**Kick-off: fixtured servo nutrunner**

Our assembly-line customers tighten large bolts several at a time. They need an electric nutrunner that bolts to a station's fixture, runs one bolt down and reports the torque it has applied.

**Output**
- Rated 196 N m at 222 rpm.
- One tightening every 20 s, with about a second of it at full torque.
- 500,000 tightenings before overhaul.
- Reported torque within 2% of full scale, also as grease warms and gears wear.

**Fixture**
- Four M8 screws enter the tool on a 45 x 55 mm pattern. The first pair is 20 mm behind the bolt axis.
- A 38 H7 locating bore, 9 mm deep, on the bolt axis.
- The station's sprung spindle and socket (1.5 kg) take a 5/8 inch square to ISO 1174. Its tip is 34 mm ahead of the mounting face, with a 4.5 mm cross hole for the socket's pin, 7 mm behind the tip.

**Room**
- Facing bolts can be 50 mm apart, and tools side by side have a 70 mm pitch.
- From 165 mm behind the mounting face, a lift column 110 mm wide stands midway between the facing bolts.
- Apart from loose cable, the tool stays within 135 mm of the bolt axis and 560 mm behind the mounting face.
- One fitter lifts it into place: 11 kg at most.

**Controller (existing)**
- 200 V three-phase, 20 A peak.
- Resolver and motor-thermistor inputs.
- 12 V for signal electronics, and a torque input centred on 2.5 V.

**Surroundings**
- Indoors, 5 to 40 °C, with oil mist. The tool may be mounted at any angle.

**Business**
- 200 tools a year.
- Factory cost below EUR 4,000, with tooling written off over the first 400 tools.
- Processes and suppliers are open.

**Design reasoning**

**What the station asks**

Facing tools may reach 25 mm past the bolt axis, less a gap. Side by side, each has 35 mm either way. The design load is 196 N m at the square, held for about a second. Weight can also hang from the mounting face in any direction.

**1. The lift column pushes the motor aside**

An in-line tool with a 62 mm body reaches 31 mm past the bolt, so it loses at once. The column's side is 30 mm behind the bolt axis. A 62 mm body therefore needs its own axis at least 61 mm back.

- Two equal gears at 61 mm centres reach over 30 mm past the bolt.
- A small output pinion fits, but its partner then grows beyond the 70 mm pitch.
- Three equal gears fit. With 17 teeth of module 2 they stand 34 mm apart, which puts the motor 68 mm back and leaves a nose of 22 mm radius.

**2. Reduction sits on the motor's axis**

Reducing after the offset would relieve the three gears. But the planetary ring's teeth are 46.3 mm across their roots. Even a 50 mm nose with no gap would leave only 1.85 mm of wall. So the reducer stays behind the head, and the offset gears carry full torque.

**3. Three planetary stages in one ring**

The ring's barrel is 52 mm, which lets the M6 heads stand in the corners of its 60 mm flange. Module 0.7 gives a 63-tooth ring, a 27-tooth sun and 18-tooth planets. Each stage gives 1 + 63/27 = 3.33, or 37.04 in all.

Two stages would need a 12-tooth sun with room for only three planets. Load per tooth doubles, curvature sharpens, and flank stress rises about 1.6 times, from 1,290 to some 2,100 MPa.

Planet counts are 3, 5 and 5, and faces are 8, 10 and 20 mm, following the torque. One tooth form means one hob for suns and planets and one broach for the ring, which serves the cost aim.

The later suns float in broached carrier discs and centre themselves between their planets. The last carrier holds its pins at both ends.

**4. Wide offset gears instead of ground ones**

Tooth force is 196 / 0.017 = 11.5 kN. Grinding the flanks would allow narrower gears but adds an operation to each. I leave them as hobbed and hardened, and spend length instead: 48 mm of face at a 25° pressure angle gives 1,520 MPa. Half the face would give 2,150 MPa.

- Each outer gear's needle bearing carries 11.5 / cos 25° / 2 = 6.4 kN against a static rating of 24 kN.
- The idler takes two tooth forces, so each of its bearings carries 11.5 kN against 40 kN. It needs full-complement needles.
- The output shaft's 16.5 mm neck sees 16 x 196,000 / (π x 16.5³) = 222 MPa of shear, and its square about 196,000 / (0.208 x 15.85³) = 237 MPa, so the shaft is carburised 16MnCr5.

**5. Motor torque, cold and hot**

At an estimated 87% efficiency the motor must give 196 / (37.04 x 0.87) = 6.1 N m at 222 x 37.04 = 8,220 rpm. A bought frameless stator, 52 x 100 mm, gives 7.5 N m at 20 A and runs to 8,300 rpm in its maker's usual winding. But full torque at full speed takes 6.1 N m x 861 rad/s = 5.3 kW, and the 16 A it would then draw carry 5.5 kVA at 200 V, so 95% of that would have to reach the shaft.

I therefore order it with a tenth fewer turns, of thicker wire. It gives 7.5 x 0.9 = 6.75 N m at 20 A and runs to 8,300 / 0.9 = 9,200 rpm. That is just over 217 N m at the square, and an estimated 203 N m with the magnets at 80 °C.

The rotor runs in two 6001 bearings. A size 15 resolver and a winding thermistor match the controller.

**6. Torque is read where the tool hangs**

Motor current is free, but a drift in efficiency from 87 to 90% is already a 3% error. Gauges on the turning shaft need slip rings or telemetry.

Instead the whole drive hangs from the mounting plate on a tube round the output shaft, and the tube twists by the reaction. Its waist is 30 mm outside and 25 mm inside. With a polar moment of 41,170 mm⁴, shear is 196,000 x 15 / 41,170 = 71 MPa. Four gauges at ±45° form a full bridge giving about 4.7 mV from 5 V.

Twelve-lobed ends carry the torque into flange and plate, and ring nuts hold them axially. The front nut is also the 38 mm pilot. A guard sleeve rides on two O-rings, so it hardly stiffens the waist.

**7. Steel head, aluminium motor**

The case and cover are C45. In aluminium, a 32 mm bearing seat warmed by 50 K would lose about 0.018 of its 0.03 mm press. The price is mass, which the 11 kg limit allows. The motor housing, front block and electronics box are aluminium.

**8. Leads that do not hold the tube**

- The bridge's four cores leave through the guard, a drilled duct and a bracket to a small amplifier box fixed to the plate. The way is 6.2 mm wide, so the lead passes with its plug on.
- Power and resolver sockets are at the motor's rear. Slack inside lets the end piece come off before it is unplugged.
- The 6 mm signal cable leaves by a gland and is looped under a tie on the motor.

**Making 200 a year**

- Gears, suns and planets: 16MnCr5, turned, hobbed and carburised; running seats ground.
- Ring housing: 42CrMo4, turned, broached in one pass for all stages, teeth induction hardened.
- Last carrier and sensing tube: quenched and tempered 42CrMo4, turned and milled.
- Case and cover: milled from solid, since a casting would still need every seat bored. In each, the three needle-bearing seats are finished in one set-up.
- Motor housing: extruded 6063, because its grooves and corner notches run straight through; then bored and tapped.
- Plate, nuts, box, duct and bracket: machined from bar. Lid: laser-cut and bent.
- Bought: stator, magnets, resolver, bearings, pins, seals, gauges, connectors, gland and screws.

**Assembly and service**

1. Press bearings into case and cover; add wear plates, gears and output shaft; close on two dowels.
2. Gauge the tube, add guard, flange and ring nut, and screw it to the case. Press on the plate and tighten the pilot.
3. Load the last stage into the ring from the front and the others from the rear. Add front block and motor, whose housing has liquid sealant in both end joints. A straight driver reaches the four M4 screws between ring and block through the empty holes of the ring's front flange.
4. Bolt the reducer to the case. These four M6 need a ball-ended key.
5. Fit duct, bracket and open box while feeding the gauge lead through, then board, gland, plugs and, on liquid sealant, the lid. Calibrate.
6. For service, the rear cover slides off after one screw. Two more free the end piece, which gives access to the plugs and the resolver's cap.

**Check against the brief**

- 196 N m at 222 rpm: the speed alone is met by calculation, 8,220 of 9,200 rpm. The torque isn't shown: its 4% in hand when hot rests on the estimated efficiency, and below 84% it misses. The gears' losses have to be worked out before release. Both at once take 5.3 kW from the motor. It draws 16 / 0.9 = 18 A for that, which carry 6.2 kVA at 200 V, so 5.3 / 6.2 = 85% has to reach the shaft. Whether 200 V suffices has to be worked out with the stator's maker. That and the efficiency are to be tested.
- Duty: to be tested. The thermistor lets the controller trip a hot winding.
- 500,000 tightenings: to be tested. The unground offset gears are the hardest-worked flanks, and the last carrier winds up under torque and loads the front ends of its planets most. Still to be calculated are the needle bearings' life and the fatigue strength at the square's cross hole and at the 16.5 mm necks of the output shaft and the last carrier, which is only tempered 42CrMo4.
- Torque within 2%: to be tested. Friction of the front bearing and seal is not measured, and cables bridge the tube softly. With the tool horizontal, its off-axis weight adds at most 9.5 x 9.81 x 0.068 = 6.3 N m, so it must be zeroed after mounting.
- M8 pattern, bore and square: met. The pilot is 7.5 mm long in the 9 mm bore.
- 1.5 kg spindle: met; 15 N is trivial for the needle bearing near the square, and for the washer and M6 screw that retain the shaft when the tool points down.
- Facing bolts at 50 mm: met, 6 mm between noses. Pitch of 70 mm: met, 62 mm wide.
- Lift column: met. The head ends 146 mm back, and the body behind it clears the column by 7 mm.
- 135 mm from the bolt axis: met, 122.2 mm. 560 mm behind the face: met by the tool itself, 499 mm. The motor cables' plugs have the other 61 mm, and their length must be checked.
- 11 kg: met, 9.5 kg.
- Controller: met on sensor types. At rated torque the motor draws 20 x 196 / 203 = 19.3 A when hot, so its current is to be tested; so are full speed under load on 200 V and the torque signal. The amplifier's circuit, which must centre that signal on 2.5 V, isn't in the model yet.
- 5 to 40 °C and oil mist: to be tested. Shafts, guard and rear cover are sealed. The motor housing's end joints and the amplifier's lid have no gasket, so both take liquid sealant, to keep mist off the winding and the board.
- Any angle: the weight bends the tube's waist by less than 9.5 x 9.81 x 499 / 1,372 = 34 MPa, against a yield of some 650 MPa: met. How the grease spreads is to be tested.
- 200 a year: not shown. That is about four tools a week; machining hours and suppliers' deliveries need planning.
- EUR 4,000: not costed, which must be done before release. Unground flanks, shared tooth forms and machining from bar serve it.

design.py (build123d, millimetres) builds the pieces and their assembly, and ends with product, the parts list, where each made piece names the folder of its shop programs. Its other words: bodies: what moves as one, the first standing still; joins: how the copies of a body hold; joints: a tree, each at 0 in the pose drawn; couples: gears, screws, belts and cables; cables: drawn only; order: each copy with the way it comes from, and how far; show: about six seconds of the product at work; stands: false if it is held, hung or bolted down; mounted: what a wall, door or bench holds; yearly: how many are made in a year; spec: the ratings, loads, sizes and flows of such a product; drives: what moves each axis; tools: tool points with their payload. Part 1 of 3:

FILE: design.py
"""Fixtured offset servo nutrunner, 196 N m at 222 rpm: motor, three planetary stages, offset gears, reaction transducer."""

import math
from collections import namedtuple

from build123d import *


# Every piece of the drive is built with its z along the tool, z = 0 at its rear face, and its x toward the nose.
# A turned shape is a list of steps from the rear: (diameter, length), or (diameter, length, own chamfer).

# ---- Fits and threads. Every screw and nut takes thread locker. The joint faces of the gear housings, both ends of the motor housing and the preamplifier's lid take liquid sealant.
RUN = 0.03  # running and locating clearance, off the shaft
PRESS = 0.03  # interference between two made pieces, and of a drawn cup in its seat
LOBE_FIT = 0.02  # of the sensing tube's lobes in flange and plate
PIN_FIT, CAGE_PIN_FIT = 0.015, 0.02  # of a planet's pin in a hard disc's ground hole, and in the tempered cage's reamed one
RACE_FIT = 0.005  # off a journal that needles run on: h5
SEAT = 0.01  # of a ball bearing's ring: k5 on the shaft, M6 in the housing
SHRINK = 0.08  # of the stator in the heated housing
EDGE = 0.3
LEAD_IN = 0.5
ROOT_R = 0.6  # at the shoulders of the pieces that carry torque
NECK_D, NECK_R = 16.5, 1  # a neck that lets the hob run out, and its root radius; 230 MPa of shear at full torque
PITCH = {2.5: 0.45, 3: 0.5, 4: 0.7, 5: 0.8, 6: 1.0, 8: 1.25}
CLEAR = {2.5: 2.9, 3: 3.4, 4: 4.5, 5: 5.5, 6: 6.6, 8: 9.0}
COUNTERBORE = {3: (6.0, 3.5), 4: (8.0, 4.5), 8: (14.0, 10.5)}
LOCK_WASHER = {3: (5.6, 1.0), 4: (7.0, 1.2), 6: (9.9, 1.6), 8: (12.7, 2.0)}  # DIN 7980: outside, thickness

# ---- Stations along the tool; the mounting face is at 0
TIP_X = 34
PLATE_T, PLATE_BOSS_T, COLLAR_T = 9, 4, 2
GUARD_GAP = 30
FLANGE_T, COVER_T, CASE_L, RING_L, BLOCK_L = 6, 21, 74, 78, 52
MOTOR_FLANGE_T, HOUSING_L, SHIELD_T, REAR_COVER_L = 8, 135, 9, 63
PLATE_X = -PLATE_T - PLATE_BOSS_T
FLANGE_X = PLATE_X - COLLAR_T - GUARD_GAP - FLANGE_T
COVER_X = FLANGE_X - COVER_T
CASE_X = COVER_X - CASE_L
RING_X = CASE_X - RING_L
BLOCK_X = RING_X - BLOCK_L
MOTOR_FLANGE_X = BLOCK_X - MOTOR_FLANGE_T
HOUSING_X = MOTOR_FLANGE_X - HOUSING_L
SHIELD_X = HOUSING_X - SHIELD_T
REAR_X = SHIELD_X - REAR_COVER_L

# ---- Gearing. The flanks stay as hobbed and hardened
Gear = namedtuple("Gear", "module teeth shift backlash angle addendum dedendum", defaults=(20, 1, 1.25))
SUN = Gear(0.7, 27, -0.3, 0.04)  # module 0.7 is what the 52 barrel holds; 1290 MPa on the last sun's flanks at full torque
PLANET = Gear(0.7, 18, 0.3, 0.04)
RING = Gear(0.7, 63, 0.3, -0.04)  # inner teeth are given by the wheel that would fill them
SUN_SOCKET = SUN._replace(backlash=-0.04)
OFFSET_GEAR = Gear(2, 17, 0, 0.1, 25)  # 1520 MPa on the flanks at full torque, which lasts a fraction of a turn in each tightening
SPLINE = Gear(1.25, 14, 0.25, 0.05, 25, 0.45, 0.6)  # stub teeth as DIN 5480, 2.2 thick, so that a tough core stays under the case; flanks at 25 degrees
SPLINE_HOLE = SPLINE._replace(backlash=-0.05)
RING_BORE, RING_ROOT, RING_ROOT_R = 43.1, 46.3, 0.25
SUN_SOCKET_BORE, SUN_SOCKET_ROOT = 17.6, 19.2
SPLINE_BORE, SPLINE_ROOT, SPLINE_TURN = 17, 19.5, 180 / SPLINE.teeth
STAGE_RATIO = 1 + RING.teeth / SUN.teeth
ORBIT = SUN.module * (SUN.teeth + PLANET.teeth) / 2
PLANET_ANGLES = {stage: range(0, 360, 360 // count) for stage, count in (("First", 3), ("Second", 5), ("Third", 5))}
CENTRES = OFFSET_GEAR.module * OFFSET_GEAR.teeth
OFFSET = 2 * CENTRES


def tip_d(gear):
    return round(gear.module * (gear.teeth + 2 * gear.addendum + 2 * gear.shift), 2)


def polar(radius, degrees):
    return radius * math.cos(math.radians(degrees)), radius * math.sin(math.radians(degrees))


def four(x, y, centre=0):
    return [(centre + i * x, j * y) for i in (1, -1) for j in (1, -1)]


def pair(x, y):
    return [(x, y), (x, -y)]


# ---- Catalogue sizes (bore, outside, width)
B6001, B6804, B6005 = (12, 28, 8), (20, 32, 7), (25, 47, 12)
HK2516, HK2016, THRUST = (25, 32, 16), (20, 26, 16), (15, 28, 4)  # the idler's full-complement HN2016 has the sizes of HK2016
NARROW_CAGE, CAGE = (5, 8, 8), (5, 8, 10)
GEAR_SEAT_D, CUP_SEAT_D = HK2516[1] - PRESS, HK2016[1] - PRESS
INPUT_SEAL, OUTPUT_SEAL = (20, 30, 5), (20, 26, 4)
RESOLVER = (9.52, 37, 16)  # size 15
CORD, CORD_GROOVE_W, CORD_GROOVE_DEPTH = 1.5, 2.2, 1.25  # O-rings are squeezed 17% and go in with silicone grease

# ---- Head
HEAD_W, NOSE_R, FLANK_ANGLE = 62, 22, 30
AXIS_Z = HEAD_W / 2
CASE_END, CASE_CORNER = 99, 2.5
FLANGE_END, FLANGE_CORNER = 80, 1.5
PLATE_END, PLATE_CORNER, PLATE_BOSS_D = 85, 5, 43
BOLT_ROW = 22.5
MOUNT_HOLES = pair(-20, BOLT_ROW) + pair(-75, BOLT_ROW)  # the fixture's pattern: 4 x M8 on 45 x 55
HEEL_SCREWS, FLANGE_SCREWS = pair(-90, BOLT_ROW), four(26, 25, -46)
REDUCER_SCREWS = four(BOLT_ROW, BOLT_ROW)
# Two hardened dowels at each end of the case are shut in between it and a flange, and back the screws against the reaction torque
DOWELS, REDUCER_DOWELS = pair(-8, 24), [(25, 14), (-25, -14)]
DOWEL_D, DOWEL_L, REDUCER_DOWEL_L, DOWEL_GRIP = 5, 35, 16, 4.5
DOWEL_DEPTH, REDUCER_DOWEL_DEPTH = DOWEL_L - COVER_T - DOWEL_GRIP, REDUCER_DOWEL_L - DOWEL_GRIP
DOWEL_SEAT, DOWEL_CORE, VENT_D = (DOWEL_D, DOWEL_GRIP + 0.2), (DOWEL_D - 0.2, DOWEL_GRIP + 0.7), 3
REDUCER_DOWEL_HOLE = (DOWEL_D + 0.1, DOWEL_GRIP + 0.2)  # with play: the carrier's bearing alone centres the reducer
BRACKET_SCREWS = four(5, 5, -73)

# ---- Offset train
GEAR_FACE, GEAR_PLAY, GEAR_ROOM_D = 48, 0.15, 39
GEAR_HUB, WEAR_T, WEAR_GAP = (28.4, 0.3, 0), 0.8, 0.2  # each hub runs on a hard wear plate, clear of tooth ends and cups
GEAR_INSET = WEAR_T + GEAR_PLAY + GEAR_HUB[1]
GEAR_ROOM_DEPTH = GEAR_FACE + 2 * GEAR_INSET
GREASE_ROOM = (-46, 42, 55, 11)  # middle, length, width, corner radius
GEAR_X = COVER_X - GEAR_INSET - GEAR_FACE
SHAFT_D, JOURNAL_L, IDLER_JOURNAL_L, CUP_SUNK = HK2016[0], 17.2, 16.6, 0.2
TEETH_Z, IDLER_TEETH_Z, CUP_DEPTH = JOURNAL_L + GEAR_HUB[1], IDLER_JOURNAL_L + GEAR_HUB[1], HK2516[2] + CUP_SUNK
WEAR_HOLES = [((-k * CENTRES, 0), d + 2 * ROOT_R + WEAR_GAP) for k, d in enumerate((HK2516[0], SHAFT_D, HK2516[0]))]
THRUST_DEPTH, JOURNAL_ROOM_DEPTH = TEETH_Z - GEAR_INSET + THRUST[2] + 0.05, CUP_DEPTH + 1
CASE_THREAD_L = {6: 13, 8: 15}
THRUST_ROOM_D, CIRCLIP_ROOM, NUT_ROOM_D, IDLER_HOLE_D = 28.2, (36, 3), 39, 21
# At full torque 6.4 kN lie on each HK2516 and 11.5 kN on each HN2016: static safeties of 3.8 and 3.5
GEAR_RIM = [GEAR_HUB, (tip_d(OFFSET_GEAR), GEAR_FACE), GEAR_HUB]
OFFSET_GEAR_OUT = [(HK2516[0] - RACE_FIT, JOURNAL_L), *GEAR_RIM, (HK2516[0] - RACE_FIT, JOURNAL_L)]
OFFSET_GEAR_IN = [(SHAFT_D, TEETH_Z), (SPLINE_BORE, GEAR_FACE), (SHAFT_D, TEETH_Z)]
IDLER_OUT = [(SHAFT_D - RACE_FIT, IDLER_JOURNAL_L), *GEAR_RIM, (SHAFT_D - RACE_FIT, IDLER_JOURNAL_L)]
SPLINE_L, NECK_L, SHAFT_PLAY, SHAFT_PILOT_L = 35, 13, 0.25, 19
SHAFT_X = GEAR_X - SHAFT_PLAY  # the washer is clamped on the shaft's end and only retains it in the gear
SHAFT_L = TIP_X - SHAFT_X
SHOULDER_Z = SHAFT_PLAY + GEAR_FACE
SHAFT_OUT = [(tip_d(SPLINE), SPLINE_L), (NECK_D, SHOULDER_Z - SPLINE_L), (SHAFT_D - RUN, SHAFT_PILOT_L, LEAD_IN), (SHAFT_D - RACE_FIT, SHAFT_L - SHOULDER_Z - SHAFT_PILOT_L, 1)]
SHAFT_THREAD_L, END_WASHER_D, END_WASHER_T = 12, 19.4, 2.5
END_WASHER_OUT, END_WASHER_IN = [(END_WASHER_D, END_WASHER_T)], [(CLEAR[6], END_WASHER_T)]
SQUARE, SQUARE_L, PIN_HOLE_D, PIN_HOLE_BACK = 15.85, 17, 4.5, 7  # 5/8 inch driving square, ISO 1174
SQUARE_RUN_OUT_R, SQUARE_LEAD, SQUARE_LEAD_ANGLE = 2, 0.8, 30  # where the flats end, and the chamfer across them that finds the socket

# ---- Transducer
NUT_THREAD, NUT_PITCH, NUT_D, NUT_T, NUT_SLOT = 32, 1.0, 38, 4.5, (5, 1.2)
LAND_D, WAIST_D, WAIST_L, COLLAR_D, TUBE_BORE = 36.5, 30, 17, 41, 25
LOBES, LOBE_D, LOBE_ROOT_D, SCALLOP_R, LOBE_TIP_R, LOBE_LEAD = 12, 36, 32.4, 2.6, 0.5, 0.8  # steep flanks that hardly spread the flange's nose
RELIEF_D, RELIEF_L, FRONT_THREAD_L, LAND_RIM = 30.5, 1.5, 5, 2
TUBE_X = FLANGE_X - NUT_T
TUBE_L = FRONT_THREAD_L - TUBE_X
REAR_LOBE_L, FRONT_LOBE_L = FLANGE_T - 1, -PLATE_X - RELIEF_L
LAND_STEP = (GUARD_GAP - WAIST_L) / 2 - CORD_GROOVE_W - LAND_RIM
LAND_GROOVE = (LAND_D + 0.1 - 2 * CORD_GROOVE_DEPTH, CORD_GROOVE_W, 0)
TUBE_OUT = [(NUT_THREAD, NUT_T + 1 - RELIEF_L, 0.7), (RELIEF_D, RELIEF_L), (LAND_D, REAR_LOBE_L, LOBE_LEAD), (LAND_D, LAND_STEP), LAND_GROOVE, (LAND_D, LAND_RIM), (WAIST_D, WAIST_L),
            (LAND_D, LAND_RIM), LAND_GROOVE, (LAND_D, LAND_STEP), (COLLAR_D, COLLAR_T), (LAND_D, FRONT_LOBE_L, LOBE_LEAD), (RELIEF_D, RELIEF_L), (NUT_THREAD, FRONT_THREAD_L, 0.7)]
NOSE_SEAT_L = HK2016[2] + FRONT_THREAD_L
TUBE_IN = [(TUBE_BORE, TUBE_L - NOSE_SEAT_L, 0.2), (CUP_SEAT_D, NOSE_SEAT_L)]
WAIST_X = PLATE_X - COLLAR_T - GUARD_GAP / 2
NUT_OUT, NUT_IN = [(NUT_D, NUT_T)], [(NUT_THREAD, NUT_T)]
PILOT_L, PILOT_SLOT, PILOT_SLOT_L = 7.5, (4, 1.7), 4  # four slots at the rear edge take a hook spanner
PILOT_OUT = [(NUT_D - RUN, PILOT_L, LEAD_IN)]  # enters the fixture's 38 H7 bore
PILOT_IN = [(NUT_THREAD, 4.5, 0), (NUT_THREAD + 0.6, RELIEF_L), (SHAFT_D + 0.6, PILOT_L - 4.5 - RELIEF_L)]
GUARD_D, GUARD_L = 39, GUARD_GAP - 0.3
GUARD_X, GUARD_HOLE_D = PLATE_X - COLLAR_T - GUARD_L, 8.7
GUARD_OUT, GUARD_IN = [(GUARD_D, GUARD_L)], [(LAND_D + 0.1, GUARD_L)]
GUARD_RAMP, GUARD_RELIEF = (1.7, 15), (0.35, 10, 1.3)  # length and angle; depth, length and ramp of the relief in which the lead's hole passes over an O-ring
# The grids lie at +45 and -45 degrees in turn, so that neighbouring arms of the bridge strain opposite ways: 442 microstrain and 4.7 mV at full torque
GAUGE, GRID = (7, 22, 0.2), (3, 2, 0.1)  # length, arc, thickness; length, width, height
GAUGE_ANGLES, COUNTER_ANGLES, GRID_ANGLE = (45, 225), (135, 315), 45

# ---- Reducer
BARREL_D, RING_FLANGE_W, RING_REAR_T, RING_FRONT_T, RING_REAR_R, RING_FRONT_CORNER = 52, 60, 5, 6, 6, 1.5
RING_SPIGOT_L, RING_SEAT_L = 3, 9
RING_REGISTER_L = RING_SPIGOT_L + 0.2  # the tooth ends stand clear of the block's spigot, so that only the flange seats
CASE_SEAT = (B6005[1] + 0.02, B6005[2] - RING_SEAT_L)  # G7; the rest of the bearing stands out of the ring as its spigot
RING_IN = [(B6005[1], RING_REGISTER_L), (RING_BORE, RING_L - RING_REGISTER_L - RING_SEAT_L), (B6005[1], RING_SEAT_L)]
FLOAT, WASHER_T, THRUST_WASHER, SHIM = 0.1, 0.8, (20.4, 42.6), (5.1, 10, 0.5)
ORBITS = {stage: [polar(ORBIT, a) for a in angles] for stage, angles in PLANET_ANGLES.items()}
FACE = {"First": NARROW_CAGE[2], "Second": CAGE[2], "Third": 2 * CAGE[2]}
PIN_D, PIN_L = CAGE[0], {"First": 13.8, "Second": 15.8, "Third": 29.8}  # bearing needles, 0 to -0.005
PIN_SEAT_D, CAGE_PIN_SEAT_D, CAGE_PIN_CORE_D = PIN_D - PIN_FIT, PIN_D - CAGE_PIN_FIT, 4.8
RACE_D = CAGE[1] + 0.01  # G6: the cages run with 0.005 to 0.025 of play
CARRIER_D, CHEEK_T, REAR_CHEEK_T, CARRIER_HUB, SUN_HOLE_D, KNOCK_OUT_D = 42, 6, 4.5, (28.4, 1, 0.1), 20.6, 3
WINDOW_W, WINDOW_L, WINDOW_R, WINDOW_DEPTH = 15.6, FACE["Third"] + 2 * SHIM[2] + 4 * FLOAT, 2.1, 14
CAGE_L, PIN_DEPTH = REAR_CHEEK_T + WINDOW_L + CHEEK_T, PIN_L["Third"] + FLOAT
REAR_WASHER_X = RING_X + RING_SPIGOT_L
FIRST_PLANET_X = REAR_WASHER_X + WASHER_T + FLOAT
FIRST_CARRIER_X = FIRST_PLANET_X + FACE["First"] + FLOAT
SECOND_PLANET_X = FIRST_CARRIER_X + CHEEK_T + WASHER_T + 2 * FLOAT
SECOND_CARRIER_X = SECOND_PLANET_X + FACE["Second"] + FLOAT
THIRD_CARRIER_X = CASE_X - RING_SEAT_L - CARRIER_HUB[1] - CAGE_L
THIRD_PLANET_X = THIRD_CARRIER_X + REAR_CHEEK_T + SHIM[2] + 2 * FLOAT
DISC_OUT, DISC_IN = [(CARRIER_D, CHEEK_T)], [(SUN_SOCKET_BORE, CHEEK_T)]
# The later suns have no neck: their own teeth, topped, sit in the carrier that drives them, and a pip bears on what lies ahead
SUN_PLUG, SUN_PIP = (19, CHEEK_T), (6, 0.3, 0)
SECOND_SUN_OUT, THIRD_SUN_OUT = ([SUN_PLUG, (tip_d(SUN), round(room - CHEEK_T - SUN_PIP[1] - FLOAT, 1), 0.2), SUN_PIP]
                                 for room in (SECOND_CARRIER_X - FIRST_CARRIER_X, THIRD_CARRIER_X + REAR_CHEEK_T + WINDOW_L - SECOND_CARRIER_X))
CIRCLIP, STUB_L = (23.9, 30, 1.2), 15  # DIN 471, 25 x 1.2
THIRD_CARRIER_OUT = [(CARRIER_D, CAGE_L), CARRIER_HUB, (B6005[0] + SEAT, B6005[2], 0), (CIRCLIP[0], 1.3), (B6005[0] + SEAT, 1.7), (SHAFT_D - RUN, STUB_L, LEAD_IN), (NECK_D, NECK_L), (tip_d(SPLINE), SPLINE_L)]

# ---- Front block and first sun
BLOCK_W, BLOCK_R, BLOCK_EDGE_R, BLOCK_ROOM_D, BLOCK_SEAT_Z, BLOCK_WEB = 62, 5, 1.5, 40, 31, (27, 2, 0)
BLOCK_THREAD_L = 12
CORNER_SCREWS, RING_SCREWS = four(25, 25), four(23.5, 23.5)  # a straight driver reaches the ring's through the empty holes of its front flange
BLOCK_SEAL_Z = BLOCK_SEAT_Z + B6804[2] + BLOCK_WEB[1]
BLOCK_IN = [(BLOCK_ROOM_D, BLOCK_SEAT_Z), (B6804[1] - SEAT, B6804[2]), BLOCK_WEB, (INPUT_SEAL[1], BLOCK_L + RING_SPIGOT_L - BLOCK_SEAL_Z)]
SUN_X = BLOCK_X + 4
SUN_HUB_D, SUN_HUB_L, SUN_SEAT_L, SUN_BORE_L, SUN_BORE_D = 24, BLOCK_X + BLOCK_SEAT_Z - SUN_X, 14.5, 23.5, 10
SUN_GAP = 0.5  # left free at each end of the sun
SUN_TEETH_Z, SUN_FACE = FIRST_PLANET_X - FLOAT - SUN_X, FACE["First"] + 2 * FLOAT - SUN_GAP
FIRST_SUN_OUT = [(SUN_HUB_D, SUN_HUB_L), (B6804[0] + SEAT, SUN_SEAT_L, LEAD_IN), (NECK_D, SUN_TEETH_Z - SUN_HUB_L - SUN_SEAT_L), (tip_d(SUN), SUN_FACE)]
FIRST_SUN_IN = [(SUN_BORE_D, SUN_BORE_L)]
KEY_W, KEY_L, KEY_DEPTH, KEY_BACK, KEYWAY_R = 3, 16, 1.8, 3, 6.4  # DIN 6885 A 3 x 3 x 16
RUN_OUT_D, RUN_OUT_Z = 4, 21.5

# ---- Motor
MOTOR_W, NOTCH, NOTCH_R, RIB_R = 60, 21, 3.2, 0.6
TOP_GROOVES, SIDE_GROOVES, GROOVE_W, GROOVE_DEPTH = (7.5, 12.5), (14, 17.5), 1.6, 1.4
MOTOR_FLANGE_R = 6
END_SCREWS, END_THREAD_L = four(17, 26), 9
STATOR_D, STATOR_BORE, STACK_L, STACK_Z, SLOTS = 52, 30, 100, 17, 9
SLOT_R, TOOTH_W, SLOT_MOUTH, COIL_END = (16.2, 22.5), 5.4, 2, (32, 49, 11)
REAR_SEAT_D, SPIGOT_L, FRONT_SPIGOT_L = 51.2, 4, 3
HOUSING_IN = [(REAR_SEAT_D, STACK_Z), (STATOR_D, HOUSING_L - STACK_Z)]
STACK_X = HOUSING_X + STACK_Z
SHAFT_HOLE_D, WAVE_T = 22, 1.2
MOTOR_FLANGE_IN = [(B6001[1] - SEAT, B6001[2]), (SHAFT_HOLE_D, SPIGOT_L + MOTOR_FLANGE_T + FRONT_SPIGOT_L - B6001[2])]
FRONT_BEARING_X = MOTOR_FLANGE_X - SPIGOT_L
SHIELD_WEB_T, SHIELD_SEAT_L = 3.5, 9.5
RESOLVER_PROUD = 0.2  # so that the cap's arms bear on the resolver and on their heels
BOSS_L = RESOLVER[2] - RESOLVER_PROUD
SHIELD_IN = [(RESOLVER[1], BOSS_L), (SHAFT_HOLE_D, SHIELD_WEB_T), (B6001[1], SHIELD_SEAT_L)]
RESOLVER_X, BOSS_X = SHIELD_X - RESOLVER[2], SHIELD_X - BOSS_L
REAR_BEARING_X = SHIELD_X + SHIELD_WEB_T + WAVE_T
CORE_D, SLEEVE_D, MAGNET_D, BAND_D, POLES, MAGNET_ROWS, MAGNET_W = 15, 22, 28, 29, 6, 4, 10.8
SLEEVE_OUT, SLEEVE_IN = [(SLEEVE_D - 0.04, STACK_L)], [(CORE_D, STACK_L)]
ROTOR_NUT, ROTOR_THREAD_L, ROTOR_RELIEF, STEP_D, SHOULDER_D, ROTOR_END_L = (8, 1.0), 11, (6.5, 2), 11.6, 17, 22.5
ROTOR_X = RESOLVER_X - ROTOR_THREAD_L
ROTOR_OUT = [(ROTOR_NUT[0], ROTOR_THREAD_L, 0.7), ROTOR_RELIEF, (RESOLVER[0] - 0.02, RESOLVER[2] - ROTOR_RELIEF[1]), (STEP_D, REAR_BEARING_X - SHIELD_X), (B6001[0] + SEAT, B6001[2]),
             (CORE_D - 0.5, STACK_X - REAR_BEARING_X - B6001[2]), (CORE_D + PRESS, STACK_L), (SHOULDER_D, FRONT_BEARING_X - STACK_X - STACK_L), (B6001[0] + SEAT, B6001[2]),
             (STEP_D, SUN_X - SUN_GAP - FRONT_BEARING_X - B6001[2]), (SUN_BORE_D - RUN, ROTOR_END_L)]
KEY_Z = SUN_X + KEY_BACK + KEY_L / 2 - ROTOR_X

# ---- Rear cover
REAR_COVER_D, REAR_COVER_WALL = 58, 2
SLOPE_ANGLE, SLOPE_START, COVER_SCREW_Z = 30, -11, 35
REAR_COVER_BORE = REAR_COVER_D - 2 * REAR_COVER_WALL
REAR_COVER_OUT, REAR_COVER_IN = [(REAR_COVER_D, REAR_COVER_L)], [(REAR_COVER_BORE, REAR_COVER_L)]
PLUG_FIT_D = REAR_COVER_BORE - 0.1
BOSS_GROOVE_Z, END_GROOVE_Z = 10, 37.5
COVER_GROOVE = (REAR_COVER_BORE - 2 * CORD_GROOVE_DEPTH, CORD_GROOVE_W, 0)
SHIELD_BOSS = [(PLUG_FIT_D, BOSS_GROOVE_Z), COVER_GROOVE, (PLUG_FIT_D, BOSS_L - BOSS_GROOVE_Z - CORD_GROOVE_W, 0)]
COVER_RAMP, PRY_NOTCH, TOOTHED_WASHER = (2, 20), (8, 1.5), (3.2, 6, 0.4)  # length and angle; width and depth; DIN 6798 A, drawn flat
BOSS_CIRCLE, BOSS_THREAD_L, PHASE_HOLE_D, SENSOR_HOLE_D = 22, 7, 5, 3
CLEAT_ANGLES, EARTH_ANGLE, SENSOR_ANGLE, BOND_ANGLE, LUG_T = (100, 220, 340), 33, 305, 160, 0.8
CLEAT_SCREWS, EARTH_SCREW, SENSOR_HOLE = [polar(BOSS_CIRCLE, a) for a in CLEAT_ANGLES], polar(BOSS_CIRCLE, EARTH_ANGLE), polar(BOSS_CIRCLE, SENSOR_ANGLE)
BOND_SCREW, THERMISTOR = polar(20, BOND_ANGLE), (4, 6, 1.5)
# The cap clamps the resolver with three arms, shuts the turning nut away from the leads, and carries their plugs
CAP_D, CAP_L, CAP_BORE, CAP_DISC_D, CAP_ARM_W, CAP_ARM_T, CAP_ARM_R, CAP_RIM_D, CAP_HEEL_D = 20, 13.5, (17, 12), 25, 8, 2.5, 3.2, 52, 48
CAP_OUT, CAP_IN = [(CAP_D, CAP_L - CAP_ARM_T), (CAP_RIM_D, CAP_ARM_T + RESOLVER_PROUD)], [CAP_BORE, (CAP_HEEL_D, RESOLVER_PROUD, 0)]
CAP_X = RESOLVER_X - CAP_L
MOTOR_PLUG, MOTOR_PLUG_AT, FEEDBACK_PLUG, FEEDBACK_PLUG_AT = (5.5, 18, 12.5), (3, 0), (4, 12, 12), (-3, 0)
LONG_SCREWS, LONG_THREAD_L = [(6, 21), (-6, -21)], 9
FOOT_D, FOOT_L, FOOT_CIRCLE_D = 8, 6, RESOLVER[1] + 0.6  # the feet stand clear of the resolver
END_PIECE_L = BOSS_X - REAR_X
END_PIECE_OUT = [(PLUG_FIT_D, END_GROOVE_Z), COVER_GROOVE, (PLUG_FIT_D, END_PIECE_L - FOOT_L - END_GROOVE_Z - CORD_GROOVE_W)]
END_ROOM_D, END_ROOM_AT, SOCKET_ROOM_D, END_WALL_T = 34, (6, 0), 17, 6
Socket = namedtuple("Socket", "at thread pitch flats shell pins")  # 26 apart, which leaves room round both coupling nuts
POWER_SOCKET, RESOLVER_SOCKET, SOCKET_L = Socket((10, -12), 16, 1.5, 19, 17, 4), Socket((-3, 11), 12, 1.0, 15, 14, 8), 8

# ---- Preamplifier; these pieces have their z away from the nose and their x along the tool
BOX_X, BOX_Y, BOX_L, BOX_H, LID_W, LID_T, LID_R = -33.5, -101, 45, 20, 34.4, 1.2, 0.8
BOX_W, BOX_EDGE = LID_W - 2 * LID_T - 0.4, 0.8
LID_SCREW_X, LID_SCREW_Z, GLAND_Z = 12.5, 16, 10.6
BOX_EARTH = (-12.2, 7)  # a screw on the box's front wall that takes a screening lead from the fixture
BOX_ROOM, BOX_ROOM_AT, BOX_FLOOR_T = (33.5, 24, 3.2), -0.75, 3
BOARD, STANDOFFS, STANDOFF_L, BOARD_T = (31, 23, 3), [(-12.4, 8.4), (12.4, -8.4)], 5, 1.6
NECK_W, BRACKET_L, BRACKET_REAR_X, BRACKET_STEP, BRACKET_THREAD_L = 20, 43, -39, 3, 6
DUCT_X, DUCT_T, DUCT_NOSE = -28.5, 13, (8.5, 1.5)
DUCT_L = -BOX_Y - BRACKET_L - GUARD_D / 2 - 0.1
LEAD_HOLE_D, NECK_SCREW_Y, DUCT_THREAD_L = 6.2, 6.6, 11  # the gauge lead passes with its plug on
LEAD_AT, LID_SCREWS = (DUCT_X - BOX_X, 0), four(LID_SCREW_X, 1)
LEAD_BUSH = (4.2, LEAD_HOLE_D + 0.05, 8)  # slit, so that it goes round the lead once the plug has passed
# On the board: both sockets are entered from the side, one straight from the gland across a bay, one from the lead's hole
CABLE_SOCKET, BRIDGE_SOCKET, CABLE_BAY, CABLE_POLES, BRIDGE_POLES = (-5, 0), (12, 0), (7, 9, 1), 8, 4
HEADER, HEADER_MOUTH, HEADER_PLUG_L = (4.25, 2.95), 2.6, 2  # JST SH: depth and height, the mouth from the footprint's middle, what stands out of the plug
BOARD_HOLE_D, BOX_EARTH_THREAD_L = 2.7, 5
BRACKET_HOLES = [(-PLATE_T - DUCT_X, y, BOX_Y + BRACKET_L - x) for x, y in BRACKET_SCREWS]
GLAND = (12, 1.5, 6)  # M12 x 1.5 entry
CABLE_D, TIE_X, TIE_W, TIE_T = 6, -397, 5, 1
PLUG_AT, PLUG_TURN, PLUG_ROLL, PLUG_R = (-425, -141), -17, -30, 12.8


# ---------------------------------------------------------------- shared sketches and features

def length(steps):
    return sum(step[1] for step in steps)


def corners(steps, inside=False):
    """The (radius, z) corners of a stepped outside or bore, with a chamfer on each outer edge."""
    way, points, z = -1 if inside else 1, [], 0
    for k, (d, run, *own) in enumerate(steps):
        for near, end, along in ((k - 1, z, 1), (k + 1, z + run, -1)):
            rise = way * (d - steps[near][0]) / 2 if 0 <= near < len(steps) else d
            edge = min(own[0] if own else EDGE, rise)
            bevel = [(d / 2 - way * edge, end), (d / 2, end + along * edge)][::along] if edge > 0 else [(d / 2, end)]
            points += [(round(r, 4), round(h, 4)) for r, h in bevel]
        z += run
    return [p for k, p in enumerate(points) if k == 0 or p != points[k - 1]]


def with_ramp(steps, run, angle):
    """The corners of a bore whose front mouth is a shallow cone that an O-ring slides into."""
    *points, (r, _), (_, end) = corners(steps, True)
    return points + [(r, end - run), (round(r + run * math.tan(math.radians(angle)), 2), end)]


def guard_relief():
    depth, run, ramp = GUARD_RELIEF
    r, z = GUARD_IN[0][0] / 2, DUCT_X - GUARD_X
    return [(r, z - run / 2 - ramp), (r + depth, z - run / 2), (r + depth, z + run / 2), (r, z + run / 2 + ramp)]


def root_radius(r):
    return NECK_R if r == NECK_D / 2 else ROOT_R


def roots(points, inside=False):
    """Which corners are hollow right angles with room for the root radius."""
    way, found = -1 if inside else 1, []
    for k, (a, b, c) in enumerate(zip(points, points[1:], points[2:]), 1):
        hollow = a[0] == b[0] and b[1] == c[1] and way * (c[0] - b[0]) > 0 or a[1] == b[1] and b[0] == c[0] and way * (a[0] - b[0]) > 0
        if hollow and min(math.dist(a, b), math.dist(b, c)) > root_radius(b[0]) + 0.05 and max(abs(a[1] - b[1]), abs(b[1] - c[1])) > 3 * ROOT_R:
            found.append(k)
    return found


def half_section(steps, inside=False, z=0, blind=False, radii=False):
    """The half section that is revolved for a stepped outside or bore."""
    points = corners(steps, inside)
    if blind:
        points = points[:-2] + [(steps[-1][0] / 2, length(steps))]
    section = ring_section([(r, z + h) for r, h in [(0, 0), *points, (0, points[-1][1])]])
    for r, h in [points[k] for k in roots(points, inside) if radii]:
        section = section.fillet_2d(root_radius(r), section.vertices().sort_by_distance((r, 0, z + h))[:1])
    return section


def ring_section(points):
    return Face(Wire.make_polygon([(r, 0, z) for r, z in points]))


def half_tooth(gear, r):
    """Half the angle, in degrees, that an involute tooth takes up at radius r."""
    alpha = math.radians(gear.angle)
    roll = math.acos(min(1, gear.module * gear.teeth / 2 * math.cos(alpha) / r))
    at_pitch = (math.pi / 2 + 2 * gear.shift * math.tan(alpha) - gear.backlash / gear.module) / gear.teeth
    return math.degrees(at_pitch + math.tan(alpha) - alpha - math.tan(roll) + roll)


def tooth_gaps(gear):
    """The gaps that the hob cuts; a tooth stands on +x."""
    root, top = tip_d(gear) / 2 - (gear.addendum + gear.dedendum) * gear.module, tip_d(gear) / 2 + 0.1 * gear.module
    base = max(root, gear.module * gear.teeth / 2 * math.cos(math.radians(gear.angle)))
    pitch = 360 / gear.teeth
    radii = [base + (top - base) * (k / 5) ** 1.5 for k in range(6)]
    left, right = ([polar(r, pitch / 2 + side * (pitch / 2 - half_tooth(gear, r))) for r in radii] for side in (-1, 1))
    foot = [polar(root, pitch / 2 + side * (pitch / 2 - half_tooth(gear, root))) for side in (-1, 0, 1)]
    with BuildSketch() as gap:
        with BuildLine():
            Spline(left)
            Polyline(left[-1], polar(top + gear.module, pitch / 2), right[-1])
            Spline(right)
            ThreePointArc(foot)
            if base > root:
                Line(foot[0], left[0])
                Line(foot[2], right[0])
        make_face()
    return Sketch([gap.face().rotate(Axis.Z, k * pitch) for k in range(gear.teeth)])


def broach_outline(gear, bore, root, turn=0):
    """The corners of the broach for inner teeth; a gap lies at the angle turn."""
    radii = [bore / 2 - 0.05 + (root - bore + 0.1) / 2 * k / 3 for k in range(4)]
    return [polar(r, turn + k * 360 / gear.teeth + side * half_tooth(gear, r)) for k in range(gear.teeth) for side in (-1, 1) for r in radii[::-side]]


def ring_broach():
    """The broach for the ring's teeth; its rounded tips leave their root radius."""
    with BuildSketch() as outline:
        Polygon(*broach_outline(RING, RING_BORE, RING_ROOT, 180 / RING.teeth), align=None)
        fillet([v for v in outline.vertices() if math.hypot(v.X, v.Y) > RING_ROOT / 2 - RING_ROOT_R], RING_ROOT_R)
    return outline.sketch


SUN_BROACH = broach_outline(SUN_SOCKET, SUN_SOCKET_BORE, SUN_SOCKET_ROOT)
SPLINE_BROACH = broach_outline(SPLINE_HOLE, SPLINE_BORE, SPLINE_ROOT, SPLINE_TURN)


def lobes(grow=0):
    """The spline that joins the sensing tube to flange and plate."""
    with BuildSketch() as outline:
        Circle((LOBE_D + grow) / 2)
        with PolarLocations(LOBE_ROOT_D / 2 + SCALLOP_R, LOBES):
            Circle(SCALLOP_R - grow / 2, mode=Mode.SUBTRACT)
        fillet(outline.vertices(), LOBE_TIP_R + grow / 2)
    return outline.sketch


def spanner_slots(rim_d, slot):
    """The centres of four round slots in a rim; slot: their diameter and depth."""
    return [polar(rim_d / 2 - slot[1] + slot[0] / 2, angle) for angle in range(0, 360, 90)]


def head_outline(end, corner):
    """The head seen from the front: round nose, two flanks, parallel sides and a chamfered heel."""
    touch = polar(NOSE_R, 90 - FLANK_ANGLE)
    shoulder = touch[0] - (HEAD_W / 2 - touch[1]) / math.tan(math.radians(FLANK_ANGLE))
    side = [touch, (shoulder, HEAD_W / 2), (corner - end, HEAD_W / 2), (-end, HEAD_W / 2 - corner)]
    with BuildSketch() as outline:
        with BuildLine():
            Polyline(*side, *[(x, -y) for x, y in reversed(side)])
            ThreePointArc((touch[0], -touch[1]), (NOSE_R, 0), touch)
        make_face()
    return outline.sketch


def motor_outline(grooved):
    """The motor's square with a notch at each corner; the housing has cooling grooves as well."""
    with BuildSketch() as outline:
        Rectangle(MOTOR_W, 2 * NOTCH)
        Rectangle(2 * NOTCH, MOTOR_W)
        fillet([v for v in outline.vertices() if max(abs(v.X), abs(v.Y)) < NOTCH + 1], NOTCH_R)
        fillet([v for v in outline.vertices() if max(abs(v.X), abs(v.Y)) > MOTOR_W / 2 - 1], RIB_R)
        if grooved:
            with Locations([p for x in TOP_GROOVES for p in four(x, MOTOR_W / 2)]):
                SlotOverall(2 * GROOVE_DEPTH, GROOVE_W, rotation=90, mode=Mode.SUBTRACT)
            with Locations([p for y in SIDE_GROOVES for p in four(MOTOR_W / 2, y)]):
                SlotOverall(2 * GROOVE_DEPTH, GROOVE_W, mode=Mode.SUBTRACT)
    return outline.sketch


def gear_room(inset=0):
    """The pocket for the three offset gears, widened beside them for grease."""
    middle, run, width, corner = GREASE_ROOM
    with BuildSketch() as room:
        with Locations([(-k * CENTRES, 0) for k in range(3)]):
            Circle(GEAR_ROOM_D / 2 - inset)
        with Locations((middle, 0)):
            RectangleRounded(run - 2 * inset, width - 2 * inset, corner - inset)
    return room.sketch


def end_room():
    """The hollow of the end piece, widened behind both sockets."""
    with BuildSketch() as room:
        with Locations(END_ROOM_AT):
            Circle(END_ROOM_D / 2)
        SlotArc(Edge.make_line(POWER_SOCKET.at, RESOLVER_SOCKET.at), SOCKET_ROOM_D)
    return room.sketch


def cap_outline():
    """The resolver cap's disc and its three arms."""
    with BuildSketch() as outline:
        Circle(CAP_DISC_D / 2)
        with Locations([Rot(0, 0, angle) for angle in CLEAT_ANGLES]):
            Rectangle(CAP_RIM_D / 2 + 1, CAP_ARM_W, align=(Align.MIN, Align.CENTER))
        fillet([v for v in outline.vertices() if math.hypot(v.X, v.Y) < CAP_DISC_D / 2 + 1], CAP_ARM_R)
    return outline.sketch


def chamfered_square(width, corner):
    with BuildSketch() as square:
        Rectangle(width, width)
        chamfer(square.vertices(), corner)
    return square.sketch


def bracket_outline():
    """The bracket from its side: x along the tool, y away from the nose. Past the plate's end its front is set back."""
    front, seat = -PLATE_T - DUCT_X, PLATE_END + BOX_Y + BRACKET_L
    rear = BRACKET_REAR_X - DUCT_X
    with BuildSketch() as outline:
        Polygon((rear, 0), (front, 0), (front, seat), (front - BRACKET_STEP, seat + BRACKET_STEP), (front - BRACKET_STEP, BRACKET_L), (rear, BRACKET_L), align=None)
        fillet(outline.vertices().sort_by_distance((front - BRACKET_STEP, seat + BRACKET_STEP))[0], 6.5)
    return outline.sketch


def on_face(points, z, up=1):
    """Places on the face at z, which looks forward (up = 1) or rearward (-1)."""
    return Locations([Pos(x, y, z) * Rot(0 if up > 0 else 180, 0, 0) for x, y in points])


def tap_drill(size):
    return round(size - PITCH[size] + 0.01, 1)


def drilled_depth(size, thread):
    return thread + 3 * PITCH[size]


def tapped_hole(size, thread):
    """A blind thread, with the core hole three pitches deeper."""
    CounterBoreHole(tap_drill(size) / 2, size / 2, thread, drilled_depth(size, thread))


def seat(d, depth, lead=0):
    """A flat-bottomed bore, with a lead-in if one is given."""
    Cylinder(d / 2, depth, align=DOWN, mode=Mode.SUBTRACT)
    if lead:
        Cone(d / 2, d / 2 + lead, lead, align=DOWN, mode=Mode.SUBTRACT)


def countersink(d):
    """The lead-in at the mouth of a hole."""
    Cone(d / 2 - LEAD_IN, d / 2 + LEAD_IN, 2 * LEAD_IN, align=DOWN, mode=Mode.SUBTRACT)


def bore_through(points):
    revolve(ring_section([(0, 0), *points, (0, points[-1][1])]), Axis.Z, mode=Mode.SUBTRACT)


def broach_through(points, run):
    extrude(Face(Wire.make_polygon(points)), run, dir=(0, 0, 1), mode=Mode.SUBTRACT)


def dowel_seat():
    """In a flange: reamed, drilled a little deeper, and vented."""
    seat(*DOWEL_SEAT)
    seat(*DOWEL_CORE)
    seat(VENT_D, DOWEL_CORE[1] + 1)


def cap_screw_hole(size):
    CounterBoreHole(CLEAR[size] / 2, COUNTERBORE[size][0] / 2, COUNTERBORE[size][1])


SLOPE = Plane((SLOPE_START, 0, 0), x_dir=(0, 1, 0), z_dir=(-math.cos(math.radians(SLOPE_ANGLE)), 0, -math.sin(math.radians(SLOPE_ANGLE))))
UP = (Align.CENTER, Align.CENTER, Align.MIN)
DOWN = (Align.CENTER, Align.CENTER, Align.MAX)


def turned(outside, inside=None, radii=False):
    with BuildPart() as piece:
        revolve(half_section(outside, radii=radii), Axis.Z)
        if inside:
            revolve(half_section(inside, True, radii=radii), Axis.Z, mode=Mode.SUBTRACT)
    return piece.part


def cut_teeth(gear, z, face, turn=0):
    """The gaps run on through the root radius beside the teeth."""
    extrude(tooth_gaps(gear).moved(Pos(0, 0, z - NECK_R) * Rot(0, 0, turn)), face + 2 * NECK_R, dir=(0, 0, 1), mode=Mode.SUBTRACT)


# ---------------------------------------------------------------- motor

def make_rear_cover():
    with BuildPart() as cover:
        add(turned(REAR_COVER_OUT))
        bore_through(with_ramp(REAR_COVER_IN, *COVER_RAMP))
        with on_face([(REAR_COVER_D / 2, 0)], REAR_COVER_L):
            Box(PRY_NOTCH[0], *PRY_NOTCH, align=DOWN, mode=Mode.SUBTRACT)
        split(bisect_by=SLOPE, keep=Keep.BOTTOM)
        with Locations(Pos(-REAR_COVER_D / 2, 0, COVER_SCREW_Z) * Rot(0, -90, 0)):
            seat(CLEAR[3], 2 * REAR_COVER_WALL)
    return cover.part


def make_end_piece():
    body = END_PIECE_L - FOOT_L
    with BuildPart() as end:
        add(turned(END_PIECE_OUT))
        extrude(end_room().moved(Pos(0, 0, END_WALL_T)), body, dir=(0, 0, 1), mode=Mode.SUBTRACT)
        chamfer(end.faces().sort_by(Axis.Z)[-1].inner_wires()[0].edges(), LEAD_IN)
        with BuildSketch(Plane.XY.offset(body)):
            with Locations(LONG_SCREWS):
                Circle(FOOT_D / 2)
            Circle(FOOT_CIRCLE_D / 2, mode=Mode.SUBTRACT)
        extrude(amount=FOOT_L)
        with on_face([BOND_SCREW], body):
            tapped_hole(3, BOSS_THREAD_L)
        split(bisect_by=SLOPE, keep=Keep.BOTTOM)
        with on_face(LONG_SCREWS, 0, -1):
            cap_screw_hole(4)
        for socket in (POWER_SOCKET, RESOLVER_SOCKET):
            with on_face([socket.at], 0, -1):
                seat(socket.thread, END_WALL_T)
        with Locations(Pos(-PLUG_FIT_D / 2, 0, COVER_SCREW_Z) * Rot(0, -90, 0)):
            tapped_hole(3, BOSS_THREAD_L)
    return end.part


def make_rear_shield():
    with BuildPart() as shield:
        revolve(half_section(SHIELD_BOSS), Axis.Z)
        extrude(motor_outline(False).moved(Pos(0, 0, BOSS_L)), SHIELD_T)
        revolve(half_section([(REAR_SEAT_D - RUN, SPIGOT_L + 1)], z=BOSS_L + SHIELD_T - 1), Axis.Z)
        revolve(half_section(SHIELD_IN, True), Axis.Z, mode=Mode.SUBTRACT)
        with on_face(END_SCREWS, BOSS_L, -1):
            cap_screw_hole(3)
        with on_face(CLEAT_SCREWS + [EARTH_SCREW], 0, -1):
            tapped_hole(3, BOSS_THREAD_L)
        with on_face(LONG_SCREWS, 0, -1):
            tapped_hole(4, LONG_THREAD_L)
        with Locations((BOSS_CIRCLE, 0)):
            Hole(PHASE_HOLE_D / 2)
        with Locations(SENSOR_HOLE):
            Hole(SENSOR_HOLE_D / 2)
    return shield.part


def make_resolver_cap():
    with BuildPart() as cap:
        revolve(half_section(CAP_OUT), Axis.Z)
        extrude(cap_outline(), length(CAP_OUT), dir=(0, 0, 1), mode=Mode.INTERSECT)
        revolve(half_section(CAP_IN, True, CAP_L - CAP_BORE[1]), Axis.Z, mode=Mode.SUBTRACT)
        with Locations(CLEAT_SCREWS):
            Hole(CLEAR[3] / 2)
    return cap.part


def make_motor_housing():
    with BuildPart() as housing:
        extrude(motor_outline(True), HOUSING_L)
        revolve(half_section(HOUSING_IN, True), Axis.Z, mode=Mode.SUBTRACT)
        for z, up in ((0, -1), (HOUSING_L, 1)):
            with on_face(END_SCREWS, z, up):
                tapped_hole(3, END_THREAD_L)
    return housing.part


def make_motor_flange():
    front = SPIGOT_L + MOTOR_FLANGE_T
    with BuildPart() as flange:
        with BuildSketch(Plane.XY.offset(SPIGOT_L)):
            RectangleRounded(MOTOR_W, MOTOR_W, MOTOR_FLANGE_R)
        extrude(amount=MOTOR_FLANGE_T)
        revolve(half_section([(STATOR_D - RUN, SPIGOT_L + 1)]), Axis.Z)
        revolve(half_section([(BLOCK_ROOM_D - RUN, FRONT_SPIGOT_L + 1)], z=front - 1), Axis.Z)
        revolve(half_section(MOTOR_FLANGE_IN, True), Axis.Z, mode=Mode.SUBTRACT)
        with on_face(END_SCREWS, front):
            cap_screw_hole(3)
        with Locations(CORNER_SCREWS):
            Hole(CLEAR[4] / 2)
    return flange.part


def make_rotor_shaft():
    with BuildPart() as shaft:
        revolve(half_section(ROTOR_OUT), Axis.Z)
        with BuildSketch(Plane.YZ.offset(SUN_BORE_D / 2 - KEY_DEPTH)):
            with Locations((0, KEY_Z)):
                SlotOverall(KEY_L, KEY_W, rotation=90)
        extrude(amount=KEY_W, mode=Mode.SUBTRACT)
    return shaft.part


def make_rotor_sleeve():
    return turned(SLEEVE_OUT, SLEEVE_IN)


def make_front_block():
    with BuildPart() as block:
        with BuildSketch():
            RectangleRounded(BLOCK_W, BLOCK_W, BLOCK_R)
        extrude(amount=BLOCK_L)
        fillet(block.edges().group_by(Axis.Z)[0] + block.edges().group_by(Axis.Z)[-1], BLOCK_EDGE_R)
        revolve(half_section([(B6005[1] - RUN, RING_SPIGOT_L + 1)], z=BLOCK_L - 1), Axis.Z)
        revolve(half_section(BLOCK_IN, True), Axis.Z, mode=Mode.SUBTRACT)
        for screws, z, up in ((CORNER_SCREWS, 0, -1), (RING_SCREWS, BLOCK_L, 1)):
            with on_face(screws, z, up):
                tapped_hole(4, BLOCK_THREAD_L)
    return block.part


# ---------------------------------------------------------------- reducer

def make_first_sun():
    with BuildPart() as sun:
        revolve(half_section(FIRST_SUN_OUT, radii=True), Axis.Z)
        revolve(half_section(FIRST_SUN_IN, True, blind=True), Axis.Z, mode=Mode.SUBTRACT)
        cut_teeth(SUN, SUN_TEETH_Z, SUN_FACE)
        Box(KEYWAY_R, KEY_W, RUN_OUT_Z, align=(Align.MIN, Align.CENTER, Align.MIN), mode=Mode.SUBTRACT)
        with Locations(Pos(SUN_HUB_D / 2, 0, RUN_OUT_Z) * Rot(0, 90, 0)):  # the keyway's tool runs out into this hole
            seat(RUN_OUT_D, SUN_HUB_D / 2)
    return sun.part


def make_ring_housing():
    with BuildPart() as ring:
        Cylinder(BARREL_D / 2, RING_L, align=UP)
        with BuildSketch():
            RectangleRounded(RING_FLANGE_W, RING_FLANGE_W, RING_REAR_R)
            with Locations(RING_SCREWS):
                Circle(CLEAR[4] / 2, mode=Mode.SUBTRACT)
        extrude(amount=RING_REAR_T)
        with BuildSketch(Plane.XY.offset(RING_L)):
            add(chamfered_square(RING_FLANGE_W, RING_FRONT_CORNER))
            with Locations(REDUCER_SCREWS):
                Circle(CLEAR[6] / 2, mode=Mode.SUBTRACT)
        extrude(amount=-RING_FRONT_T)
        fillet(ring.edges().filter_by(GeomType.CIRCLE).filter_by(lambda edge: math.isclose(edge.radius, BARREL_D / 2)), ROOT_R)
        revolve(half_section(RING_IN, True), Axis.Z, mode=Mode.SUBTRACT)
        extrude(ring_broach(), RING_L, dir=(0, 0, 1), mode=Mode.SUBTRACT)
        with on_face(REDUCER_DOWELS, RING_L):
            seat(*REDUCER_DOWEL_HOLE, EDGE)
    return ring.part


def planet_steps(stage):
    """A planet's rim and bore."""
    return [(tip_d(PLANET), FACE[stage])], [(RACE_D, FACE[stage])]


def planet(stage):
    with BuildPart() as wheel:
        add(turned(*planet_steps(stage)))
        cut_teeth(PLANET, 0, FACE[stage])
    return wheel.part


def make_first_planet():
    return planet("First")


def make_second_planet():
    return planet("Second")


def make_third_planet():
    return planet("Third")

def floating_sun(steps):
    with BuildPart() as sun:
        add(turned(steps))
        cut_teeth(SUN, 0, length(steps))
    return sun.part


def make_second_sun():
    return floating_sun(SECOND_SUN_OUT)


def make_third_sun():
    return floating_sun(THIRD_SUN_OUT)


def carrier_disc(stage):
    """Its pins stand out rearward; the next sun sits in its middle."""
    with BuildPart() as carrier:
        add(turned(DISC_OUT, DISC_IN))
        broach_through(SUN_BROACH, CHEEK_T)
        with on_face(ORBITS[stage], 0, -1):
            seat(PIN_SEAT_D, CHEEK_T, EDGE)
    return carrier.part


def make_first_carrier():
    return carrier_disc("First")


def make_second_carrier():
    return carrier_disc("Second")


def make_third_carrier():
    """A cage that holds its pins at both ends, one piece with the shaft of the input gear."""
    with BuildPart() as carrier:
        revolve(half_section(THIRD_CARRIER_OUT, radii=True), Axis.Z)
        cut_teeth(SPLINE, length(THIRD_CARRIER_OUT) - SPLINE_L, SPLINE_L, SPLINE_TURN)
        for angle in PLANET_ANGLES["Third"]:
            with BuildSketch(Plane.YZ.rotated((0, 0, angle)).offset(CARRIER_D / 2 - WINDOW_DEPTH)):
                with Locations((0, REAR_CHEEK_T + WINDOW_L / 2)):
                    RectangleRounded(WINDOW_W, WINDOW_L, WINDOW_R)
            extrude(amount=CARRIER_D, mode=Mode.SUBTRACT)
        with on_face([(0, 0)], 0, -1):
            seat(SUN_HOLE_D, REAR_CHEEK_T + WINDOW_L, EDGE)
        with on_face(ORBITS["Third"], 0, -1):
            seat(CAGE_PIN_SEAT_D, PIN_DEPTH, EDGE)
            seat(CAGE_PIN_CORE_D, PIN_DEPTH + 0.5)
            seat(KNOCK_OUT_D, CAGE_L)
    return carrier.part


def make_thrust_washer():
    return plain_ring(*THRUST_WASHER, WASHER_T)


# ---------------------------------------------------------------- offset head

def make_gear_case():
    floor = CASE_L - GEAR_ROOM_DEPTH
    with BuildPart() as case:
        extrude(head_outline(CASE_END, CASE_CORNER), CASE_L)
        extrude(gear_room().moved(Pos(0, 0, floor)), GEAR_ROOM_DEPTH, mode=Mode.SUBTRACT)
        with on_face([(0, 0), (-OFFSET, 0)], floor):
            seat(GEAR_SEAT_D, CUP_DEPTH, LEAD_IN)
        with on_face([(0, 0)], floor):
            seat(THRUST_ROOM_D, THRUST_DEPTH)
        with on_face([(-CENTRES, 0)], floor):
            seat(CUP_SEAT_D, CUP_DEPTH, LEAD_IN)
        with on_face([(-OFFSET, 0)], 0, -1):
            seat(CASE_SEAT[0], CASE_SEAT[1] + FLOAT, LEAD_IN)
            seat(CIRCLIP_ROOM[0], CASE_SEAT[1] + CIRCLIP_ROOM[1])
            seat(THRUST_ROOM_D, floor)
        with on_face([(x - OFFSET, y) for x, y in REDUCER_SCREWS], 0, -1):
            tapped_hole(6, CASE_THREAD_L[6])
        with on_face(FLANGE_SCREWS, CASE_L):
            tapped_hole(6, CASE_THREAD_L[6])
        with on_face(HEEL_SCREWS, CASE_L):
            tapped_hole(8, CASE_THREAD_L[8])
        with on_face(DOWELS, CASE_L):
            seat(DOWEL_D, DOWEL_DEPTH, EDGE)
        with on_face([(x - OFFSET, y) for x, y in REDUCER_DOWELS], 0, -1):
            seat(DOWEL_D, REDUCER_DOWEL_DEPTH, EDGE)
    return case.part


def make_case_cover():
    with BuildPart() as cover:
        extrude(head_outline(CASE_END, CASE_CORNER), COVER_T)
        with on_face([(0, 0), (-OFFSET, 0)], 0, -1):
            seat(GEAR_SEAT_D, CUP_DEPTH, LEAD_IN)
        with on_face([(-OFFSET, 0)], 0, -1):
            seat(THRUST_ROOM_D, JOURNAL_ROOM_DEPTH)
        with on_face([(-CENTRES, 0)], 0, -1):
            seat(CUP_SEAT_D, CUP_DEPTH, LEAD_IN)
            seat(IDLER_HOLE_D, COVER_T)
        with on_face([(0, 0)], COVER_T):
            seat(NUT_ROOM_D, COVER_T - CUP_DEPTH)
        with Locations(FLANGE_SCREWS):
            Hole(CLEAR[6] / 2)
        with Locations(DOWELS):
            Hole(DOWEL_D / 2)
        with on_face(HEEL_SCREWS, COVER_T):
            cap_screw_hole(8)
    return cover.part


def make_wear_plate():
    """Lines one end of the gear room, whose outline keeps it from turning."""
    with BuildPart() as plate:
        with BuildSketch():
            add(gear_room(WEAR_GAP))
            for at, d in WEAR_HOLES:
                with Locations(at):
                    Circle(d / 2, mode=Mode.SUBTRACT)
        extrude(amount=WEAR_T)
    return plate.part


def make_offset_gear():
    """The input and the output gear."""
    with BuildPart() as gear:
        add(turned(OFFSET_GEAR_OUT, OFFSET_GEAR_IN, radii=True))
        cut_teeth(OFFSET_GEAR, TEETH_Z, GEAR_FACE)
        broach_through(SPLINE_BROACH, length(OFFSET_GEAR_OUT))
    return gear.part


def make_idler():
    with BuildPart() as gear:
        revolve(half_section(IDLER_OUT, radii=True), Axis.Z)
        cut_teeth(OFFSET_GEAR, IDLER_TEETH_Z, GEAR_FACE)
    return gear.part


def make_output_shaft():
    flat, floor, lead_l = SQUARE / 2, SHAFT_L - SQUARE_L, SQUARE_LEAD / math.tan(math.radians(SQUARE_LEAD_ANGLE))
    with BuildPart() as shaft:
        revolve(half_section(SHAFT_OUT, radii=True), Axis.Z)
        cut_teeth(SPLINE, 0, SPLINE_L, SPLINE_TURN)
        for angle in range(0, 360, 90):
            with BuildSketch(Plane.XZ.rotated((0, 0, angle))) as cut:
                Polygon((flat, floor), (SHAFT_D, floor), (SHAFT_D, SHAFT_L), (flat - SQUARE_LEAD, SHAFT_L), (flat, SHAFT_L - lead_l), align=None)
                fillet(cut.vertices().sort_by_distance((flat, floor))[0], SQUARE_RUN_OUT_R)
            extrude(amount=SHAFT_D, both=True, mode=Mode.SUBTRACT)
        with Locations(Pos(0, 0, SHAFT_L - PIN_HOLE_BACK) * Rot(0, 90, 0)):
            Hole(PIN_HOLE_D / 2)
        with on_face([(0, 0)], 0, -1):
            tapped_hole(6, SHAFT_THREAD_L)
    return shaft.part


def make_shaft_washer():
    return turned(END_WASHER_OUT, END_WASHER_IN)


# ---------------------------------------------------------------- transducer and mounting plate

def make_sensor_flange():
    with BuildPart() as flange:
        with BuildSketch():
            add(head_outline(FLANGE_END, FLANGE_CORNER))
            add(lobes(), mode=Mode.SUBTRACT)
        extrude(amount=FLANGE_T)
        with on_face([(0, 0)], FLANGE_T):
            countersink(LOBE_ROOT_D)
        with Locations(FLANGE_SCREWS):
            Hole(CLEAR[6] / 2)
        with on_face(DOWELS, 0, -1):
            dowel_seat()
    return flange.part


def make_sensing_tube():
    """Carries the whole drive; its waist twists by the reaction to the output torque."""
    with BuildPart() as tube:
        add(turned(TUBE_OUT, TUBE_IN))
        for z, run in ((NUT_T + FLANGE_T, -REAR_LOBE_L), (PLATE_X - TUBE_X, FRONT_LOBE_L)):
            with BuildSketch(Plane.XY.offset(z)):
                Circle(COLLAR_D / 2)
                add(lobes(LOBE_FIT), mode=Mode.SUBTRACT)
            extrude(amount=run, mode=Mode.SUBTRACT)
    return tube.part


def make_ring_nut():
    with BuildPart() as nut:
        add(turned(NUT_OUT, NUT_IN))
        with BuildSketch():
            with Locations(spanner_slots(NUT_D, NUT_SLOT)):  # for a four-lug socket
                Circle(NUT_SLOT[0] / 2)
        extrude(amount=NUT_T, mode=Mode.SUBTRACT)
    return nut.part


def make_pilot_cap():
    with BuildPart() as cap:
        add(turned(PILOT_OUT, PILOT_IN))
        with on_face(spanner_slots(NUT_D, PILOT_SLOT), 0, -1):
            seat(PILOT_SLOT[0], PILOT_SLOT_L)
    return cap.part


def make_guard():
    with BuildPart() as guard:
        add(turned(GUARD_OUT))
        bore_through(with_ramp(GUARD_IN, *GUARD_RAMP))
        revolve(ring_section(guard_relief()), Axis.Z, mode=Mode.SUBTRACT)
        with Locations(Pos(-GUARD_D / 2, 0, DUCT_X - GUARD_X) * Rot(0, -90, 0)):
            seat(GUARD_HOLE_D, GUARD_D / 2)
    return guard.part


def make_mounting_plate():
    with BuildPart() as plate:
        extrude(head_outline(PLATE_END, PLATE_CORNER).moved(Pos(0, 0, PLATE_BOSS_T)), PLATE_T)
        Cylinder(PLATE_BOSS_D / 2, PLATE_BOSS_T, align=UP)
        extrude(lobes(), -PLATE_X, dir=(0, 0, 1), mode=Mode.SUBTRACT)
        with on_face([(0, 0)], 0, -1):
            countersink(LOBE_ROOT_D)
        with Locations(MOUNT_HOLES):
            Hole(8 / 2)
        with on_face(BRACKET_SCREWS, -PLATE_X):
            cap_screw_hole(3)
    return plate.part
